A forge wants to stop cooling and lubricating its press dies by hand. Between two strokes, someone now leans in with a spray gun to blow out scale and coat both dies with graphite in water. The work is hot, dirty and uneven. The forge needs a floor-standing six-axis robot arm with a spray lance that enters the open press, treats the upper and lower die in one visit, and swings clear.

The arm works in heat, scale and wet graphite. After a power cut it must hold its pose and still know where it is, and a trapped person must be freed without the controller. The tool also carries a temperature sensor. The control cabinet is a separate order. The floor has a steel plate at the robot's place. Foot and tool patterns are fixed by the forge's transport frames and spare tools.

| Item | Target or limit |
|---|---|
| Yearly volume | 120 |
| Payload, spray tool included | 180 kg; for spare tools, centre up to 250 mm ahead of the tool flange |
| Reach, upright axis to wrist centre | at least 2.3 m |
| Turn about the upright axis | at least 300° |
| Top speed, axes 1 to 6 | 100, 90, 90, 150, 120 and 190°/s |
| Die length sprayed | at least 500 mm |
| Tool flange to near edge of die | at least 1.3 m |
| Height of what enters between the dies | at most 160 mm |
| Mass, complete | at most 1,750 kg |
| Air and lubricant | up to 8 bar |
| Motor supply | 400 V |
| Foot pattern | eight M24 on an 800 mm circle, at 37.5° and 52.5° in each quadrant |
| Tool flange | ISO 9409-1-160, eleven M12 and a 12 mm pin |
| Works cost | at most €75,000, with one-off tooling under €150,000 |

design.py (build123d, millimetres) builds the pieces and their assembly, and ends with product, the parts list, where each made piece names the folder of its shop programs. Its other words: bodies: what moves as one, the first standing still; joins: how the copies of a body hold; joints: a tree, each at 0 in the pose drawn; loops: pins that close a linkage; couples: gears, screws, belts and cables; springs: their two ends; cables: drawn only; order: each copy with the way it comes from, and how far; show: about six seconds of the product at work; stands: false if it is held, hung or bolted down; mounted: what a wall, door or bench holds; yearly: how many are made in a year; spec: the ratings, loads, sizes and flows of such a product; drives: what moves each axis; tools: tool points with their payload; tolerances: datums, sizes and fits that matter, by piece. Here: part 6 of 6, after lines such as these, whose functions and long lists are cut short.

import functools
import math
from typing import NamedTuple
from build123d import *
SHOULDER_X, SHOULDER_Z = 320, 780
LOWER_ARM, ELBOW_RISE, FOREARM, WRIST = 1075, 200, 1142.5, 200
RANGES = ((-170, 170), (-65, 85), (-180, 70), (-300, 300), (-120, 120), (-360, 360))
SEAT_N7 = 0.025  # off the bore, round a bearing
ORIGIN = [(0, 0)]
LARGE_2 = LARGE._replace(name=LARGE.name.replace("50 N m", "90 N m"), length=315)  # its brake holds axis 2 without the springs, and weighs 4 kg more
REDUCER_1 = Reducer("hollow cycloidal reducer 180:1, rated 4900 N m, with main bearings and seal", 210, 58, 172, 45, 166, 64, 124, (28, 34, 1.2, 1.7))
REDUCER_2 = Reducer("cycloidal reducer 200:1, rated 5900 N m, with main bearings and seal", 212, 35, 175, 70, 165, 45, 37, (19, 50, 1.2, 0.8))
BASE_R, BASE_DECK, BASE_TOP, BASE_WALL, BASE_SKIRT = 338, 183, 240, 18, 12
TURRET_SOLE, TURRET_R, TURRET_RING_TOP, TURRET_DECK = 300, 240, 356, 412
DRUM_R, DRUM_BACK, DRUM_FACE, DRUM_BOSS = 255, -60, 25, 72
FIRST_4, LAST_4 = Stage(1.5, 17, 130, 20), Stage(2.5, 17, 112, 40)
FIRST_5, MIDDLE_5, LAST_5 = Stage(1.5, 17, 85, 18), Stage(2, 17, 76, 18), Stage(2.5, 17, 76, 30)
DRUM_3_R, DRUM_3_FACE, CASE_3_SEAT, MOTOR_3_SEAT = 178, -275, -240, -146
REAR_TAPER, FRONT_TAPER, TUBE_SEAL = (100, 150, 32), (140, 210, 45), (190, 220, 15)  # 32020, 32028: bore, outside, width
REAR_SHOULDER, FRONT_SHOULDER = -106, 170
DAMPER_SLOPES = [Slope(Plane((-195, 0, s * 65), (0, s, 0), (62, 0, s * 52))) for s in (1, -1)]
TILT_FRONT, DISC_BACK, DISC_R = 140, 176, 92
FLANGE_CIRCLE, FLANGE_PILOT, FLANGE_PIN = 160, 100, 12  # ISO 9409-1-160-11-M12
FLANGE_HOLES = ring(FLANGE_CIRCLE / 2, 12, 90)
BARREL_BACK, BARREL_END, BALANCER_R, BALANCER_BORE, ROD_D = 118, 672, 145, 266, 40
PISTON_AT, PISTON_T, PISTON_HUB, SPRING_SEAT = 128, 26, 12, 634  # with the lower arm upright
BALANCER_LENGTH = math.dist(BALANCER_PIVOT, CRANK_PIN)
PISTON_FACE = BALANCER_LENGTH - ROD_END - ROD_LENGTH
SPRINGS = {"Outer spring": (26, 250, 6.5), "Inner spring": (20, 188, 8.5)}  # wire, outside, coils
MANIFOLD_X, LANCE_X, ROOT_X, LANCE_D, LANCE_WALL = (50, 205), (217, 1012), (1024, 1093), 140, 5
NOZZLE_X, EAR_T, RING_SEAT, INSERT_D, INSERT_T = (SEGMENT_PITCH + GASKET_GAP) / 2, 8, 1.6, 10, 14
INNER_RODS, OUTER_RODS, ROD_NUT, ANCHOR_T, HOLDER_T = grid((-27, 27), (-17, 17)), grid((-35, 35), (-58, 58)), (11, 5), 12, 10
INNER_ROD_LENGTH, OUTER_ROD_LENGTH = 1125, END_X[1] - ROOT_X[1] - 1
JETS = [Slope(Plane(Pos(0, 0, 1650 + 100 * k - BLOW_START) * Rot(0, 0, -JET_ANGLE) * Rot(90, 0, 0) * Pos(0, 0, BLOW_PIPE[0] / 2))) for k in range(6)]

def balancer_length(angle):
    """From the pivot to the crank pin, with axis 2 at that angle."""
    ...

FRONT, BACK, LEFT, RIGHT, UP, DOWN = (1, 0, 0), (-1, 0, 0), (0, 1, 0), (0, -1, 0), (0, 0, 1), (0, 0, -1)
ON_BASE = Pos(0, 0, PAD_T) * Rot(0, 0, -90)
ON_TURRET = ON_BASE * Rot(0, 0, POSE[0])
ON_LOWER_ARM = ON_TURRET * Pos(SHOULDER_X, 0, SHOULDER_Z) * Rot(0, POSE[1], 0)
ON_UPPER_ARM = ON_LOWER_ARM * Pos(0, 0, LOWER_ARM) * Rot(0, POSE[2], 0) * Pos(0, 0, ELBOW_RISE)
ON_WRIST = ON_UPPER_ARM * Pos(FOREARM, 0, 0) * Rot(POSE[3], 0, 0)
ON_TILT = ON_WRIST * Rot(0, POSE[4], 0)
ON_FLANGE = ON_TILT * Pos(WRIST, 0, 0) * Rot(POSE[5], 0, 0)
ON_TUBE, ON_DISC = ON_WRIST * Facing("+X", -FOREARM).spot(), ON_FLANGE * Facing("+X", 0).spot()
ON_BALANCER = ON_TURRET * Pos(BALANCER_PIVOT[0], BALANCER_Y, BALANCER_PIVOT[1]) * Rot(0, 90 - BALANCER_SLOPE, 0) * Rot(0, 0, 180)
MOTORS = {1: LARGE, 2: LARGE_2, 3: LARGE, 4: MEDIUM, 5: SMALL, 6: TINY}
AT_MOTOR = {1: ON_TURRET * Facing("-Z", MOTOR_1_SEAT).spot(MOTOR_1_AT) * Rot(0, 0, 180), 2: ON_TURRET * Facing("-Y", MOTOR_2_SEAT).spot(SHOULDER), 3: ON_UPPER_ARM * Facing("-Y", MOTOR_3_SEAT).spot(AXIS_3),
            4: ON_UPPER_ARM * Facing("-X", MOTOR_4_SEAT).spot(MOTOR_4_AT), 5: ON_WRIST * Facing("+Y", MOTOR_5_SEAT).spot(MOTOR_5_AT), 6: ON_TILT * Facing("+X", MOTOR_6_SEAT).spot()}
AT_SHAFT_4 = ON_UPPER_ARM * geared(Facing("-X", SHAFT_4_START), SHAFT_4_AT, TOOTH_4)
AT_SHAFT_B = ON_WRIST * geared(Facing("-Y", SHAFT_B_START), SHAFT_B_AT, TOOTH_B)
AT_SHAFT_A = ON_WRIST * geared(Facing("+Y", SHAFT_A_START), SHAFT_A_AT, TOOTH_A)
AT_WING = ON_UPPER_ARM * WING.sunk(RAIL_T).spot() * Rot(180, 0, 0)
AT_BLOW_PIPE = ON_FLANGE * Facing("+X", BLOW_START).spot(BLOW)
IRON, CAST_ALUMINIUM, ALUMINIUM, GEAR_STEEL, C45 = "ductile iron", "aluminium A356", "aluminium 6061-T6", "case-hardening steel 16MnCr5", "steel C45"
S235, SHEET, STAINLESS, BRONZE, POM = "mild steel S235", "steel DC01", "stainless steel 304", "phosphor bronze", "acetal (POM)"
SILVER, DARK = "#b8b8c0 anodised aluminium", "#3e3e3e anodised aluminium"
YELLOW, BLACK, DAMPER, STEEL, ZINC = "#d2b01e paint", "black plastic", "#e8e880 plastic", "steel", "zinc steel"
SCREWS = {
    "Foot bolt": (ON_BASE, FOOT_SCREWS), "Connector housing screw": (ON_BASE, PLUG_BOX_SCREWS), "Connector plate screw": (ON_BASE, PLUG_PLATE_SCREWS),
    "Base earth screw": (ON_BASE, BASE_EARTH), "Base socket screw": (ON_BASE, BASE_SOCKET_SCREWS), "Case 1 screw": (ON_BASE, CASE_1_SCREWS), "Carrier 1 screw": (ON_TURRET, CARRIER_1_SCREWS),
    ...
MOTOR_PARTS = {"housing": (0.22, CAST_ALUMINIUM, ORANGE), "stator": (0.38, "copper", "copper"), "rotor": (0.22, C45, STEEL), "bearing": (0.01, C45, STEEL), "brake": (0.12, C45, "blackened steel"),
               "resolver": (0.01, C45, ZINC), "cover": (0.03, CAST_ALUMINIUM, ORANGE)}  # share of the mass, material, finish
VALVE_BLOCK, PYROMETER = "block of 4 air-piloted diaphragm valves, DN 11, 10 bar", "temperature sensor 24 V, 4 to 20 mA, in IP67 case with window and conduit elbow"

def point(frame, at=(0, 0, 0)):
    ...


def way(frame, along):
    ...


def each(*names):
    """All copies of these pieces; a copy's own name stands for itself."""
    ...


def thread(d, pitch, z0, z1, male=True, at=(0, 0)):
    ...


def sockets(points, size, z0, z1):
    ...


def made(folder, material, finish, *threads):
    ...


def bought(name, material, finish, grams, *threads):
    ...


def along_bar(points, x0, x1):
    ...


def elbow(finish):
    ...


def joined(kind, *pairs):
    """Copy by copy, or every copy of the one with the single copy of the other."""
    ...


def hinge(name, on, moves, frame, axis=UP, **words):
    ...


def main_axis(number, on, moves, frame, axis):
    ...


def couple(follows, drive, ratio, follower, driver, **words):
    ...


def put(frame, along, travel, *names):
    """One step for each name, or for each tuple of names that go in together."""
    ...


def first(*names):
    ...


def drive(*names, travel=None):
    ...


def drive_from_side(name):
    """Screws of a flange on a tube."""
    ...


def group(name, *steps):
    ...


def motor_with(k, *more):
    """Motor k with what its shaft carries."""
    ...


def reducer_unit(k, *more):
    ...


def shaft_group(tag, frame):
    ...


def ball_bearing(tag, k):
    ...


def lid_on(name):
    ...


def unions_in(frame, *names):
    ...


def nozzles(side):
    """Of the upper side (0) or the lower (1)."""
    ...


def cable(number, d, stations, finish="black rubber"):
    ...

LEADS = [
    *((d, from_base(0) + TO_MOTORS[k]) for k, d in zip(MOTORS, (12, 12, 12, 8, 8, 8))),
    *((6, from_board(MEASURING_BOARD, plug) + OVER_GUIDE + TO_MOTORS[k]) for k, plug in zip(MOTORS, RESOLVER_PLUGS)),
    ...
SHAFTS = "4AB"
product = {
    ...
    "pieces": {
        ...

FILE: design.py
        "Riser elbow": elbow("#e8e8e8 paint"),
        "Lance flange": made("lance_flange", ALUMINIUM, SILVER),
        "Lance tube": made("lance_tube", ALUMINIUM, SILVER),
        "Lance end": made("lance_end", ALUMINIUM, SILVER),
        "Saddle": made("saddle", ALUMINIUM, SILVER),
        "Sensor case": bought(PYROMETER, ALUMINIUM, "#e4e4d0 paint", 650),
        "Sensor lid": bought(PYROMETER, ALUMINIUM, SILVER, 280),
        "Sensor window": bought(PYROMETER, "glass", "#8fa0a8 plastic", 12),
        "Sensor conduit": bought(PYROMETER, "PA6", BLACK, 40),
        "Air line": made("air_line", STAINLESS, "stainless steel"),
        "Lubricant line": made("lubricant_line", STAINLESS, "stainless steel"),
        "Blow line": made("blow_line", STAINLESS, "stainless steel"),
        "Root block": made("root_block", ALUMINIUM, DARK, *along_bar(INNER_RODS, ROOT_X[1], ROOT_X[1] - 22)),
        "Blanking plate": made("blanking_plate", STAINLESS, "stainless steel"),
        "Anchor plate": made("anchor_plate", "aluminium 7075-T6", SILVER, *along_bar(OUTER_RODS[1::2], ROOT_X[1], ROOT_X[1] + ANCHOR_T)),
        "Gasket": made("gasket", "rubber FKM", "black rubber"),
        "Bar spacer": made("bar_spacer", ALUMINIUM, DARK),
        "Segment": made("segment", ALUMINIUM, DARK),
        "Diaphragm": made("diaphragm", "rubber FKM", "green rubber"),
        "Nozzle insert": made("nozzle_insert", "stainless steel 303", "stainless steel", thread(INSERT_D, 1, 3, INSERT_T - 2.4)),
        "Nozzle seal": {"bought": "ORING 24x2", "material": "rubber FKM"},
        "Nozzle": made("nozzle", "PEEK", "#c9b79a plastic"),
        "Nozzle washer": {"bought": "ISO7089 M4", "finish": "stainless steel"},
        "Nozzle screw": {"bought": "ISO4762 M4x16", "finish": "stainless steel"},
        "End block": made("end_block", ALUMINIUM, DARK),
        "End plate": made("end_plate", "aluminium 7075-T6", SILVER),
        "Tie rod": made("tie_rod", STAINLESS, "stainless steel", thread(6, 1, 0, 20), thread(6, 1, OUTER_ROD_LENGTH - 20, OUTER_ROD_LENGTH)),
        "Slotted nut": bought("slotted round nut DIN 546 M6, A2", STAINLESS, "stainless steel", 2.2, thread(6, 1, 0, ROD_NUT[1], male=False)),
        "Inner tie rod": {"bought": f"ROD M6x{INNER_ROD_LENGTH}"},
        "Tie rod nut": {"bought": "ISO4032 M6"},
        "Blow pipe": made("blow_pipe", STAINLESS, "stainless steel"),
        "Blow jet": made("blow_jet", STAINLESS, "stainless steel"),
        "Pipe holder": made("pipe_holder", ALUMINIUM, "#d8d8d0 anodised aluminium"),
        **{f"Motor {k} {part}": bought(m.name, material, finish, 1000 * (m.kg * share + 4 * (m is LARGE_2 and part == "brake")), *sockets(ORIGIN * (part == "rotor"), 6, -17, -38)) for k, m in MOTORS.items() for part, (share, material, finish) in MOTOR_PARTS.items()},
        **{name: {"bought": f"{s.standard} M{s.size}x{s.length}", "finish": finish[0] if finish else ZINC} for name, (_, s, *finish) in SCREWS.items()},
    },
    "bodies": {
        "base": each("Floor pad", "Base", "Foot washer", "Foot bolt", "Base plug", "Connector housing", "Connector housing screw", "Connector plate", "Connector plate screw", "Motor socket",
            "Signal socket", "Base earth lug", "Base earth screw", "Base socket screw", "Reducer 1 case", "Reducer 1 main bearing", "Case 1 screw"),

        "turret": each("Reducer 1 carrier", "Carrier 1 screw", "Motor 1 housing", "Motor 1 stator", "Motor 1 brake", "Motor 1 resolver", "Motor 1 cover", "Motor 1 seal", "Motor 1 bearing",
            "Motor 1 screw", "Turret", "Stop pin", "Guide tube", "Shoulder damper", "Damper stud", "Drum plug", "Tower plug", "Service plate", "Service plate screw", "Battery lid", "Battery",
            "Battery lid screw", "Standoff", "Measuring board", "Board screw", "Brake release board", "Board spacer", "Button frame", "Button guard", "Guard screw", "Guard nut",
            "Service socket", "Service socket nut", "Reducer 2 case", "Reducer 2 main bearing", "Case 2 screw", "Motor 2 housing", "Motor 2 stator", "Motor 2 brake", "Motor 2 resolver",
            "Motor 2 cover", "Motor 2 seal", "Motor 2 bearing", "Motor 2 screw", "Pivot pin", "Pivot set screw", "Pivot nipple", "Box bracket", "Box bracket screw", "Hood", "Hood strip",
            "Hood strip screw", "Hood front screw", "Hood rear screw", "Upper box", "Upper box screw", "Upper lid", "Upper lock", "Upper lock tongue", "Upper hinge", "Upper hinge rivet",
            "Lower box", "Lower box screw", "Lower lid", "Lower lock", "Lower lock tongue", "Lower hinge", "Lower hinge rivet", "Box socket", "Box socket screw", "Box socket nut",
            "Link grommet", "Back grommet", "Fieldbus module", "Module screw", "Port plate", "Push-in fitting", "Box gland", "Valve terminal", "Valve terminal screw", "Sensor block",
            "Sensor block screw", "Pressure sensor", "Sensor fitting", "Inlet bracket", "Inlet bracket screw", "Air inlet union", "Air inlet union nuts", "Lubricant inlet union",
            "Lubricant inlet union nuts"),
        "centre gear": each("Reducer 1 centre gear"),
        "rotor 1": each("Reducer 1 input gear", "Motor 1 rotor"),
        "lower arm": each("Reducer 2 carrier", "Carrier 2 screw", "Lower arm", "Boss plug", "Arm earth lug", "Arm earth screw", "Sync plate", "Sync plate screw", "Hose frame", "Hose frame screw",
            "Green clamp", "Green clamp screw", "Black clamp", "Black clamp screw", "Crank pin", "Crank set screw", "Crank nipple", "Reducer 3 carrier", "Carrier 3 screw"),
        "rotor 2": each("Reducer 2 input gear", "Motor 2 rotor"),
        "barrel": each("Balancer barrel", "Balancer cap", "Balancer screw", "Jack hole plug", "Rod bush", "Cap bush", "Outer spring", "Inner spring"),
        "rod": each("Piston", "Piston rod", "Rod eye", "Eye bush"),
        "upper arm": each("Reducer 3 case", "Reducer 3 main bearing", "Case 3 screw", "Motor 3 housing", "Motor 3 stator", "Motor 3 brake", "Motor 3 resolver", "Motor 3 cover", "Motor 3 seal",
            "Motor 3 bearing", "Motor 3 screw", "Arm housing", "Elbow plug", "Gear cover", "Gear cover screw", "Gear cover dowel", "Gear cover plug", "Cable sleeve", "Side lid",
            "Side lid screw", "Cable guide", "Cable guide plug", "Hose rail", "Hose rail screw", "Rail clamp", "Rail clamp screw", "Yellow union", "Yellow union nuts", "Grey union",
            "Grey union nuts", "Motor 4 housing", "Motor 4 stator", "Motor 4 brake", "Motor 4 resolver", "Motor 4 cover", "Motor 4 seal", "Motor 4 bearing", "Motor 4 screw", "Outer ring 4",
            "Front cup", "Rear cup", "Tube seal"),
        "rotor 3": each("Reducer 3 input gear", "Motor 3 rotor"),
        "rotor 4": each("Motor 4 rotor", "Motor 4 pinion", "Pinion 4 screw"),
        "shaft 4": each("Pinion shaft 4", "Spur wheel 4", "Spacer 4", "Key 4", "Inner ring 4"),
        "wrist": each("Wheel 4", "Wheel 4 screw", "Tube shim", "Arm tube", "Front cone", "Rear cone", "Sleeve seal", "Wrist housing", "Wrist screw", "Wrist cover", "Wrist cover screw",
            "Wrist cover dowel", "Wrist cover plug", "Cable cover", "Cable cover screw", "Wrist bushing", "Wrist damper", "Upper damper screw", "Lower damper screw", "Motor 5 housing",
            "Motor 5 stator", "Motor 5 brake", "Motor 5 resolver", "Motor 5 cover", "Motor 5 seal", "Motor 5 bearing", "Motor 5 screw", "Outer ring A", "Outer ring B", "Tilt cup",
            "Tilt seal"),
        "rotor 5": each("Motor 5 rotor", "Motor 5 pinion", "Pinion 5 screw"),
        "shaft A": each("Pinion shaft A", "Spur wheel A", "Spacer A", "Key A", "Inner ring A"),
        "shaft B": each("Pinion shaft B", "Spur wheel B", "Spacer B", "Key B", "Inner ring B"),
        "tilt": each("Wheel 5", "Wheel 5 screw", "Trunnion", "Trunnion screw", "Wheel 5 pin", "Tilt shim", "Tilt cone", "Tilt body", "Reducer 6 case", "Reducer 6 main bearing", "Case 6 screw",
            "Motor 6 housing", "Motor 6 stator", "Motor 6 brake", "Motor 6 resolver", "Motor 6 cover", "Motor 6 bearing", "Motor 6 screw"),
        "flange": each("Reducer 6 carrier", "Turning disc", "Disc screw", "Tool adapter", "Adapter screw", "Adapter dowel", "Back plate", "Back plate screw", "Manifold", "Side plug", "Rear plug",
            "Valve block", "Upper valve screw", "Lower valve screw", "Pilot valves", "Pilot valve screw", "Pilot box", "Pilot box screw", "Inlet bushing", "Outlet bushing", "Grey fitting",
            "Yellow fitting", "Rear inlet pipe", "Front inlet pipe", "Riser pipe", "Grey elbow", "Yellow elbow", "Riser elbow", "Lance flange", "Lance bolt", "Lance tube", "Lance end",
            "Root screw", "Saddle", "Sensor case", "Sensor lid", "Sensor window", "Sensor conduit", "Sensor screw", "Air line", "Lubricant line", "Blow line", "Root block", "Blanking plate",
            "Blanking plate screw", "Anchor plate", "Anchor bolt", "Gasket", "Bar spacer", "Segment", "Diaphragm", "Nozzle insert", "Nozzle seal", "Nozzle", "Nozzle washer", "Nozzle screw",
            "End block", "End plate", "Tie rod", "Slotted nut", "Inner tie rod", "Tie rod nut", "Blow pipe", "Blow jet", "Pipe holder"),
        "rotor 6": each("Reducer 6 input gear", "Motor 6 rotor"),
    },
    # All screws, studs and rod threads are set with medium thread lock, and the faces of gear covers and reducers with flange sealant; neither is drawn
    "joins": [
        # The spur wheels are shrunk on over their keys, and the motors' pinions go in chilled.
        *joined("press", *((f"Reducer {k} input gear", f"Motor {k} rotor") for k in (1, 2, 3, 6)), *((f"Motor {k} pinion", f"Motor {k} rotor") for k in (4, 5)), *((f"Inner ring {tag}", f"Pinion shaft {tag}") for tag in SHAFTS),
                ("Outer ring 4-1", "Arm housing"), ("Outer ring 4-2", "Gear cover"), ("Outer ring A-1", "Wrist housing"), ("Outer ring A-2", "Wrist cover"), ("Outer ring B-1", "Wrist cover"), ("Outer ring B-2", "Wrist housing"),
                ("Front cone", "Arm tube"), ("Rear cone", "Arm tube"), ("Front cup", "Arm housing"), ("Rear cup", "Arm housing"), ("Tube seal", "Arm housing"), ("Sleeve seal", "Wheel 4"), ("Tilt cup", "Wrist housing"),
                ("Tilt seal", "Wrist housing"), *((f"Spur wheel {tag}", f"Pinion shaft {tag}") for tag in SHAFTS), ("Wheel 5 pin", "Wheel 5"), ("Wheel 5 pin", "Tilt body"),
                ("Cable guide plug", "Cable guide"), ("Wrist bushing", "Cable cover"), ("Inlet bushing", "Pilot box"), ("Outlet bushing", "Pilot box"), ("Guide tube", "Turret"), ("Gear cover dowel", "Arm housing"), ("Wrist cover dowel", "Wrist housing"),
                ("Adapter dowel", "Turning disc"), ("Cap bush", "Balancer cap"), ("Eye bush", "Rod eye"), ("Pivot pin", "Turret"), ("Crank pin", "Lower arm")),
        *joined("snap", ("Guide tube", "Turret")),
        *joined("weld", ("Lance flange", "Lance tube"), ("Lance end", "Lance tube"), ("Saddle", "Lance tube"), ("Blow jet", "Blow pipe")),
        # Retaining compound in the round seats; the battery sits on an adhesive pad, and is changed with its lid off.
        *joined("glue", ("Cable sleeve", "Gear cover"), ("Cable guide", "Arm housing"), ("Rod bush", "Balancer barrel"), ("Battery", "Battery lid"),
                *((line, block) for line in ("Air line", "Lubricant line", "Blow line") for block in ("Manifold", "Root block")), ("Blow pipe", "Root block"), ("Blow pipe", "Pipe holder")),
        # These pipes are held by cutting rings under union nuts
        *[[pipe, fitting, "crimp"] for kind in ("fitting", "elbow") for pipe, fitting in zip(each("Rear inlet pipe", "Front inlet pipe"), each(f"Grey {kind}", f"Yellow {kind}"))],
        *joined("crimp", ("Riser pipe", "Grey elbow-1"), ("Riser pipe", "Riser elbow")),
    ],
    # The ranges are those of the bare arm: with the lance on, its pipes and lead let axes 5 and 6 use a part of theirs. The box lids swing on their hinges, but are drawn shut, as parts of the turret
    "joints": [
        main_axis(1, "base", "turret", ON_BASE * Pos(0, 0, BASE_TOP), UP),
        main_axis(2, "turret", "lower arm", ON_LOWER_ARM * Pos(0, DRUM_BACK, 0), LEFT),
        main_axis(3, "lower arm", "upper arm", ON_LOWER_ARM * Pos(0, CASE_3_SEAT, LOWER_ARM), LEFT),
        main_axis(4, "upper arm", "wrist", ON_UPPER_ARM, FRONT),
        main_axis(5, "wrist", "tilt", ON_WRIST, LEFT),
        main_axis(6, "tilt", "flange", ON_TILT * Pos(TILT_FRONT, 0, 0), FRONT),
        *[hinge(f"rotor {k}", on, f"rotor {k}", AT_MOTOR[k]) for k, on in zip(MOTORS, ("turret", "turret", "upper arm", "upper arm", "wrist", "tilt"))],
        hinge("centre gear", "turret", "centre gear", ON_TURRET * Pos(0, 0, TURRET_SOLE)),
        hinge("shaft 4", "upper arm", "shaft 4", AT_SHAFT_4),
        hinge("shaft A", "wrist", "shaft A", AT_SHAFT_A),
        hinge("shaft B", "wrist", "shaft B", AT_SHAFT_B),
        hinge("balancer swing", "turret", "barrel", ON_BALANCER, LEFT),
        {"name": "balancer stroke", "type": "slide", "on": "barrel", "moves": "rod", "at": point(ON_BALANCER, (0, 0, BARREL_END)), "axis": way(ON_BALANCER, UP),
         "range": [round(balancer_length(angle) - BALANCER_LENGTH, 1) + more for angle, more in ((0, -0.5), (RANGES[1][1], 0.5))]},
    ],
    "loops": [{"between": ["rod", "lower arm"], "at": point(ON_BALANCER, (0, 0, BALANCER_LENGTH)), "axis": way(ON_BALANCER, LEFT)}],
    "springs": [{"copy": f"{name}-1", "from": ["rod", point(ON_BALANCER, (0, 0, PISTON_FACE))], "to": ["barrel", point(ON_BALANCER, (0, 0, SPRING_SEAT))]} for name in SPRINGS],
    "couples": [
        couple("centre gear", "axis 1", -68, "Reducer 1 centre gear", "Reducer 1 carrier", unit=True),
        couple("rotor 1", "centre gear", 180 / 68, "Reducer 1 input gear", "Reducer 1 centre gear", unit=True),
        couple("rotor 2", "axis 2", -200, "Reducer 2 input gear", "Reducer 2 carrier", unit=True),
        couple("rotor 3", "axis 3", 185, "Reducer 3 input gear", "Reducer 3 carrier", unit=True),
        couple("shaft 4", "axis 4", LAST_4.ratio, "Pinion shaft 4", "Wheel 4"),
        couple("rotor 4", "shaft 4", -FIRST_4.ratio, "Motor 4 pinion", "Spur wheel 4"),
        couple("shaft B", "axis 5", LAST_5.ratio, "Pinion shaft B", "Wheel 5"),
        couple("shaft A", "shaft B", MIDDLE_5.ratio, "Pinion shaft A", "Spur wheel B"),
        couple("rotor 5", "shaft A", -FIRST_5.ratio, "Motor 5 pinion", "Spur wheel A"),
        couple("rotor 6", "axis 6", 81, "Reducer 6 input gear", "Reducer 6 carrier", unit=True),
    ],
    "drives": [{"joint": f"axis {k}", "by": each(f"Motor {k} stator", f"Motor {k} rotor"), "rated": rated, "peak": peak, "speed": speed, "brake": True}
               for k, (rated, peak, speed) in zip(MOTORS, ((3900, 9700, 100), (5600, 14000, 90), (4800, 11000, 90), (960, 1600, 150), (960, 960, 120), (490, 1200, 190)))],
    # The lance is a part of this payload.
    "tools": [{"on": "Turning disc-1", "at": point(ON_FLANGE), "payload_kg": 180}],
    # The controller's cabinet is left out; everything enters by the base's two sockets.
    # The screw prop and the lever hoist for a rescue, each for 2 t, are bought and come loose with the robot; they are left out too.
    # Motor rail: the cabinet's six inverters, 400 V; 30 A peak for motors 1 to 3 (4 x 4 mm2) and 15 A for motors 4 to 6 (4 x 1.5 mm2); the motor socket to each motor's socket.
    # Brake rail: the cabinet's 24 V, 6 A, and its release line; the signal socket to the brake release board, whose six switches (0.4 to 1.6 A each) feed the brakes, one pair each.
    #   The service socket on the turret takes an outside 24 V for the release buttons.
    # Logic rail: 24 V, 0.3 A, and RS-485; the signal socket to the measuring board, which makes 5 V and reads the six resolvers, three pairs each. The 7.2 V battery holds the turn counts.
    # Field rail: 24 V, 2 A, and the bus; the signal socket to the fieldbus module, which drives the valve terminal and the tool's pilot valves, and reads both pressure sensors and the lance's temperature sensor.
    #   The socket on the upper box takes the press's start signal to that module.
    # Earth: the motor socket's earth pin to the base's earth screw, on to the lower arm's, and by the fourth core of each motor lead to the other links. Every rail is fused in the cabinet.
    # Media: air and lubricant, 8 and 7 bar, come by hoses from the turret's unions over the rail's to the manifold's five elbows. These hoses, and the ties that hold the harness at each link, are left out
    # Stop: the cabinet's two-channel stop circuit opens the motor contactors and the release line, so all brakes close.
    "cables": [cable(number, *lead) for number, lead in enumerate(LEADS)],
    "order": [
        *first("Floor pad"), *put(ON_BASE, UP, 100, "Base", "Foot washer"), *drive("Foot bolt"), *put(ON_BASE, FRONT, 30, "Base plug"), *put(ON_BASE, BACK, 50, "Connector housing"), *drive("Connector housing screw", travel=230),
        *put(ON_BASE, BACK, 30, "Base earth lug"), *drive("Base earth screw"),
        *group("connectors", first("Connector plate"), put(ON_BASE, BACK, 30, "Motor socket", "Signal socket"), drive("Base socket screw")), *put(ON_BASE, UP, 220, "@connectors"), *drive("Connector plate screw"),
        *put(ON_BASE, UP, 80, reducer_unit(1, "Reducer 1 centre gear")), *drive("Case 1 screw", travel=100),
        *group("turret", first("Turret"), put(ON_TURRET, DOWN, 50, "Stop pin"), put(ON_TURRET, RIGHT, 40, "Shoulder damper"), put(ON_TURRET, RIGHT, 70, "Damper stud"), put(ON_TURRET, LEFT, 30, "Drum plug", "Tower plug")),
        *put(ON_TURRET, UP, 150, "@turret"), *drive("Carrier 1 screw", travel=180), *put(ON_TURRET, UP, 260, "Guide tube"),
        *motor_with(1, "Reducer 1 input gear"), *put(ON_TURRET, UP, 150, "@motor 1"), *drive("Motor 1 screw"),
        *put(ON_TURRET, RIGHT, 130, reducer_unit(2)), *drive("Case 2 screw", travel=80), *motor_with(2, "Reducer 2 input gear"), *put(ON_TURRET, LEFT, 180, "@motor 2"), *drive("Motor 2 screw"),
        *group("lower arm", first("Lower arm"), put(ON_LOWER_ARM, LEFT, 30, "Boss plug", "Sync plate"), drive("Sync plate screw"), put(ON_LOWER_ARM, RIGHT, 30, "Arm earth lug"), drive("Arm earth screw")),
        *put(ON_LOWER_ARM, RIGHT, 80, "@lower arm"), *drive("Carrier 2 screw", travel=350),
        *group("balancer", first("Balancer barrel"), put(ON_BALANCER, UP, 50, "Rod bush"), put(ON_BALANCER, DOWN, 560, "Outer spring", "Inner spring"), group("piston", first("Piston rod"), put(ON_BALANCER, DOWN, 40, "Piston")),
               put(ON_BALANCER, DOWN, 650, "@piston"), put(ON_BALANCER, DOWN, 30, "Balancer cap"), drive("Balancer screw"), put(ON_BALANCER, DOWN, 30, "Jack hole plug"), put(ON_BALANCER, UP, 50, "Rod eye"),
               put(ON_BALANCER, LEFT, 40, "Cap bush-1", "Eye bush-1"), put(ON_BALANCER, RIGHT, 40, "Cap bush-2", "Eye bush-2")),
        *put(ON_TURRET, UP, 40, "Inlet bracket"), *drive("Inlet bracket screw"), *unions_in(ON_TURRET, "Air inlet union", "Lubricant inlet union"),
        *put(ON_BALANCER, FRONT, 300, "@balancer"), *put(ON_TURRET, RIGHT, 160, "Pivot pin", "Crank pin", "Pivot nipple", "Crank nipple"), *put(ON_TURRET, BACK, 50, "Pivot set screw"), *put(ON_LOWER_ARM, BACK, 50, "Crank set screw"),
        *group("upper arm", first("Arm housing"),
               group("tube", first("Arm tube"), put(ON_TUBE, DOWN, 420, "Tube seal", ("Front cone", "Front cup"))), put(ON_UPPER_ARM, FRONT, 430, "@tube"),
               put(ON_UPPER_ARM, BACK, 120, ("Rear cone", "Rear cup"), "Tube shim", ball_bearing(4, 1)), shaft_group(4, AT_SHAFT_4), put(ON_UPPER_ARM, BACK, 100, "@shaft 4"),
               group("wheel 4", first("Wheel 4"), put(ON_TUBE, DOWN, 40, "Sleeve seal")), put(ON_UPPER_ARM, BACK, 120, "@wheel 4"), drive("Wheel 4 screw", travel=80), put(ON_UPPER_ARM, BACK, 40, ball_bearing(4, 2), "Gear cover dowel"),
               put(ON_UPPER_ARM, BACK, 60, "Gear cover"), drive("Gear cover screw", travel=80), put(ON_UPPER_ARM, BACK, 100, "Gear cover plug", "Cable sleeve"),
               motor_with(4, "Motor 4 pinion", "Pinion 4 screw"), put(ON_UPPER_ARM, FRONT, 90, "@motor 4"), drive("Motor 4 screw"),
               put(ON_UPPER_ARM, RIGHT, 120, reducer_unit(3)), drive("Case 3 screw", travel=80), motor_with(3, "Reducer 3 input gear"), put(ON_UPPER_ARM, LEFT, 100, "@motor 3"), drive("Motor 3 screw"),
               put(ON_UPPER_ARM, LEFT, 20, "Elbow plug", "Side lid"), drive("Side lid screw"), put(ON_UPPER_ARM, FRONT, 30, "Cable guide", "Cable guide plug")),
        *put(ON_UPPER_ARM, LEFT, 120, "@upper arm"), *drive("Carrier 3 screw", travel=180),
        *group("wrist", first("Wrist housing"), [step for k, slope in enumerate(DAMPER_SLOPES) for step in put(ON_WRIST, slope.out, 30, f"Wrist damper-{k + 1}")], drive("Upper damper screw", "Lower damper screw", travel=35),
               group("axis 6", first(*reducer_unit(6)), motor_with(6, "Reducer 6 input gear"), put(ON_TILT, BACK, 60, "@motor 6"), drive("Motor 6 screw")),
               group("tilt", first("Tilt body"), put(ON_TILT, FRONT, 260, "@axis 6"), drive("Case 6 screw", travel=50), put(ON_TILT, FRONT, 20, "Turning disc"), drive("Disc screw", travel=50)), put(ON_TILT, FRONT, 280, "@tilt"),
               put(ON_WRIST, LEFT, 100, "Tilt seal-1", ("Tilt cone-1", "Tilt cup-1"), ball_bearing("A", 1), ball_bearing("B", 2), "Wheel 5"), drive("Wheel 5 screw", travel=100), put(ON_WRIST, LEFT, 100, "Wheel 5 pin"),
               shaft_group("A", AT_SHAFT_A), shaft_group("B", AT_SHAFT_B), put(ON_WRIST, LEFT, 100, "@shaft A", "@shaft B", ball_bearing("A", 2), ball_bearing("B", 1), "Wrist cover dowel", "Wrist cover"),
               drive("Wrist cover screw", travel=60), put(ON_WRIST, LEFT, 30, "Wrist cover plug"), put(ON_WRIST, RIGHT, 70, "Tilt seal-2", ("Tilt cone-2", "Tilt cup-2"), "Tilt shim", "Trunnion"), drive("Trunnion screw"),
               motor_with(5, "Motor 5 pinion", "Pinion 5 screw"), put(ON_WRIST, RIGHT, 270, "@motor 5"), drive("Motor 5 screw", travel=230), put(ON_WRIST, RIGHT, 40, "Cable cover"), drive("Cable cover screw", travel=90),
               put(ON_WRIST, FRONT, 20, "Wrist bushing")),
        *put(ON_WRIST, FRONT, 40, "@wrist"), *drive_from_side("Wrist screw"),
        *group("service plate", first("Service plate"), group("battery", first("Battery lid"), put(ON_TURRET, RIGHT, 20, "Battery")),
               put(ON_TURRET, LEFT, 40, "@battery", "Battery lid screw", "Button frame", "Button guard", "Guard screw", "Service socket"),
               put(ON_TURRET, RIGHT, 50, "Service socket nut", "Board spacer", "Brake release board", "Guard nut", "Standoff", "Measuring board", "Board screw")),
        *put(ON_TURRET, LEFT, 90, "@service plate"), *drive("Service plate screw"),
        *put(ON_TURRET, UP, 130, "Box bracket"), *drive("Box bracket screw"),
        *group("lower box", first("Lower box"), put(ON_TURRET, BACK, 30, "Port plate"), put(ON_TURRET, FRONT, 30, "Push-in fitting", "Box gland"),
               group("sensors", first("Sensor block"), put(ON_TURRET, UP, 30, "Pressure sensor"), put(ON_TURRET, LEFT, 30, "Sensor fitting")), put(ON_TURRET, LEFT, 110, "@sensors", "Valve terminal"), drive("Sensor block screw", "Valve terminal screw")),
        *put(ON_TURRET, LEFT, 30, "@lower box"), *drive("Lower box screw", travel=120),
        *group("upper box", first("Upper box"), put(ON_TURRET, FRONT, 30, "Box socket"), drive("Box socket screw"), put(ON_TURRET, BACK, 15, "Box socket nut")),
        *put(ON_TURRET, LEFT, 130, "@upper box", "Fieldbus module"), *drive("Upper box screw", "Module screw", travel=120), 
        *put(ON_TURRET, UP, 12, "Link grommet"), *put(ON_TURRET, LEFT, 12, "Back grommet"), *lid_on("Lower"), *lid_on("Upper"),
        *put(ON_TURRET, UP, 20, "Upper hinge", "Upper hinge rivet"), *put(ON_TURRET, DOWN, 20, "Lower hinge", "Lower hinge rivet"),
        *put(ON_TURRET, UP, 320, "Hood"), *put(ON_TURRET, FRONT, 20, "Hood strip"), *drive("Hood strip screw", "Hood front screw", "Hood rear screw"),
        *put(ON_LOWER_ARM, RIGHT, 30, "Hose frame"), *drive("Hose frame screw"), *put(ON_LOWER_ARM, FRONT, 30, "Green clamp", "Black clamp"), *drive("Green clamp screw", "Black clamp screw"),
        *group("rail", first("Hose rail"), unions_in(AT_WING, "Yellow union", "Grey union"), put(ON_UPPER_ARM, RIGHT, 30, *each("Rail clamp")), drive("Rail clamp screw")), *put(ON_UPPER_ARM, UP, 220, "@rail"), *drive("Hose rail screw"),
        *put(ON_FLANGE, FRONT, 40, "Adapter dowel", "Tool adapter"), *drive("Adapter screw", travel=70), *put(ON_FLANGE, FRONT, 30, "Back plate"), *drive("Back plate screw", travel=45),
        *group("lance", first("Manifold"), put(ON_FLANGE, BACK, 25, "Rear plug"), put(ON_FLANGE, LEFT, 50, "Side plug", "Grey fitting", "Yellow fitting", "Rear inlet pipe", "Front inlet pipe", "Grey elbow", "Yellow elbow"),
               put(ON_FLANGE, UP, 50, "Riser pipe", "Riser elbow", "Valve block-1"), put(ON_FLANGE, DOWN, 30, "Valve block-2"), drive("Upper valve screw", "Lower valve screw"),
               put(ON_FLANGE, RIGHT, 30, "Pilot valves"), drive("Pilot valve screw", travel=80), put(ON_FLANGE, RIGHT, 90, "Pilot box"), drive("Pilot box screw", travel=100),
               put(ON_FLANGE, BACK, 16, "Inlet bushing"), put(ON_FLANGE, UP, 10, "Outlet bushing"),
               put(ON_FLANGE, FRONT, 30, "Air line", "Lubricant line", "Blow line"),
               group("lance tube", first("Lance tube"), put(ON_FLANGE, BACK, 20, "Lance flange"), put(ON_FLANGE, FRONT, 20, "Lance end"), put(ON_FLANGE, UP, 40, "Saddle")),
               put(ON_FLANGE, FRONT, 850, "@lance tube", "Root block"), drive_from_side("Root screw")),
        *put(ON_FLANGE, FRONT, 30, "@lance"), *drive("Lance bolt"), *put(ON_FLANGE, UP, 30, ("Sensor case", "Sensor lid", "Sensor window", "Sensor conduit")), *drive("Sensor screw"),
        *put(ON_FLANGE, FRONT, 30, "Blanking plate", "Anchor plate", "Inner tie rod"), *drive("Blanking plate screw", "Anchor bolt"),
        *put(ON_FLANGE, FRONT, 1130, *(copy for pair in zip(each("Gasket"), each("Bar spacer", "Segment", "End block")) for copy in pair), "Tie rod", "End plate", "Slotted nut"), *nozzles(0), *nozzles(1),
        *group("blow pipe", first("Blow pipe"), put(AT_BLOW_PIPE, JETS[0].out, 20, "Blow jet")), *put(ON_FLANGE, FRONT, 40, "@blow pipe", "Pipe holder", "Tie rod nut"),
    ],
    "show": [
        {"move": {"axis 1": 35, "axis 2": -25, "axis 3": -10, "axis 4": 53, "axis 5": 29, "axis 6": -37}, "seconds": 1.3},
        {"move": {"axis 1": 35, "axis 2": 30, "axis 3": -45, "axis 4": 53, "axis 5": 29, "axis 6": -37}, "seconds": 1.2},
        {"move": {"axis 1": 45, "axis 2": 30, "axis 3": -45, "axis 4": 53, "axis 5": 29, "axis 6": 143}, "seconds": 1.2},
        {"move": {"axis 1": 35, "axis 2": -25, "axis 3": -10, "axis 4": 53, "axis 5": 29, "axis 6": -37}, "seconds": 1.2},
        {"move": {"axis 1": -60, "axis 2": -10, "axis 3": -15, "axis 4": 20, "axis 5": 10, "axis 6": 0}, "seconds": 1.4},
        {"move": {"axis 1": 0, "axis 2": 0, "axis 3": 0, "axis 4": 0, "axis 5": 0, "axis 6": 0}, "seconds": 0.9},
    ],
    "spec": {"grams": 1_524_000, "volts": 400, "mates": [["Turning disc-1", "PCD 160"], ["Base-1", "PCD 800"]], "loads": [{"in": copy, "bar": 8} for copy in ("Manifold-1", "Segment-1", "Nozzle-1")]},
    "tolerances": {
        "Arm housing": {"general": "ISO 2768-mK", "features": [{"at": [x, 0, 0], "d": d - SEAT_N7, "size": [-SEAT_N7, SEAT_N7], "ra": 1.6} for x, d in ((REAR_SHOULDER - 10, REAR_TAPER[1]), (FRONT_SHOULDER + 10, FRONT_TAPER[1]))]},
        **{name: {"features": [{"at": [*FLANGE_HOLES[0], z], "d": FLANGE_PIN, "size": "H7", "position": 0.04}]} for name, z in (("Turning disc", -6), ("Tool adapter", 6))},
        "Base": {"general": "ISO 2768-mK", "features": [{"at": [0, 0, BASE_TOP - 10], "d": 2 * REDUCER_1.body, "size": "H7"}]},
        "Turret": {"general": "ISO 2768-mK", "features": [{"at": [0, 0, TURRET_SOLE + 2], "d": 2 * REDUCER_1.carrier, "size": "H7"}, {"at": [SHOULDER_X, DRUM_BACK + 10, SHOULDER_Z], "d": 2 * REDUCER_2.body, "size": "H7"}]},
    },
    "stands": False,
    "mounted": each("Floor pad"),  # welded to the site's floor plate
}
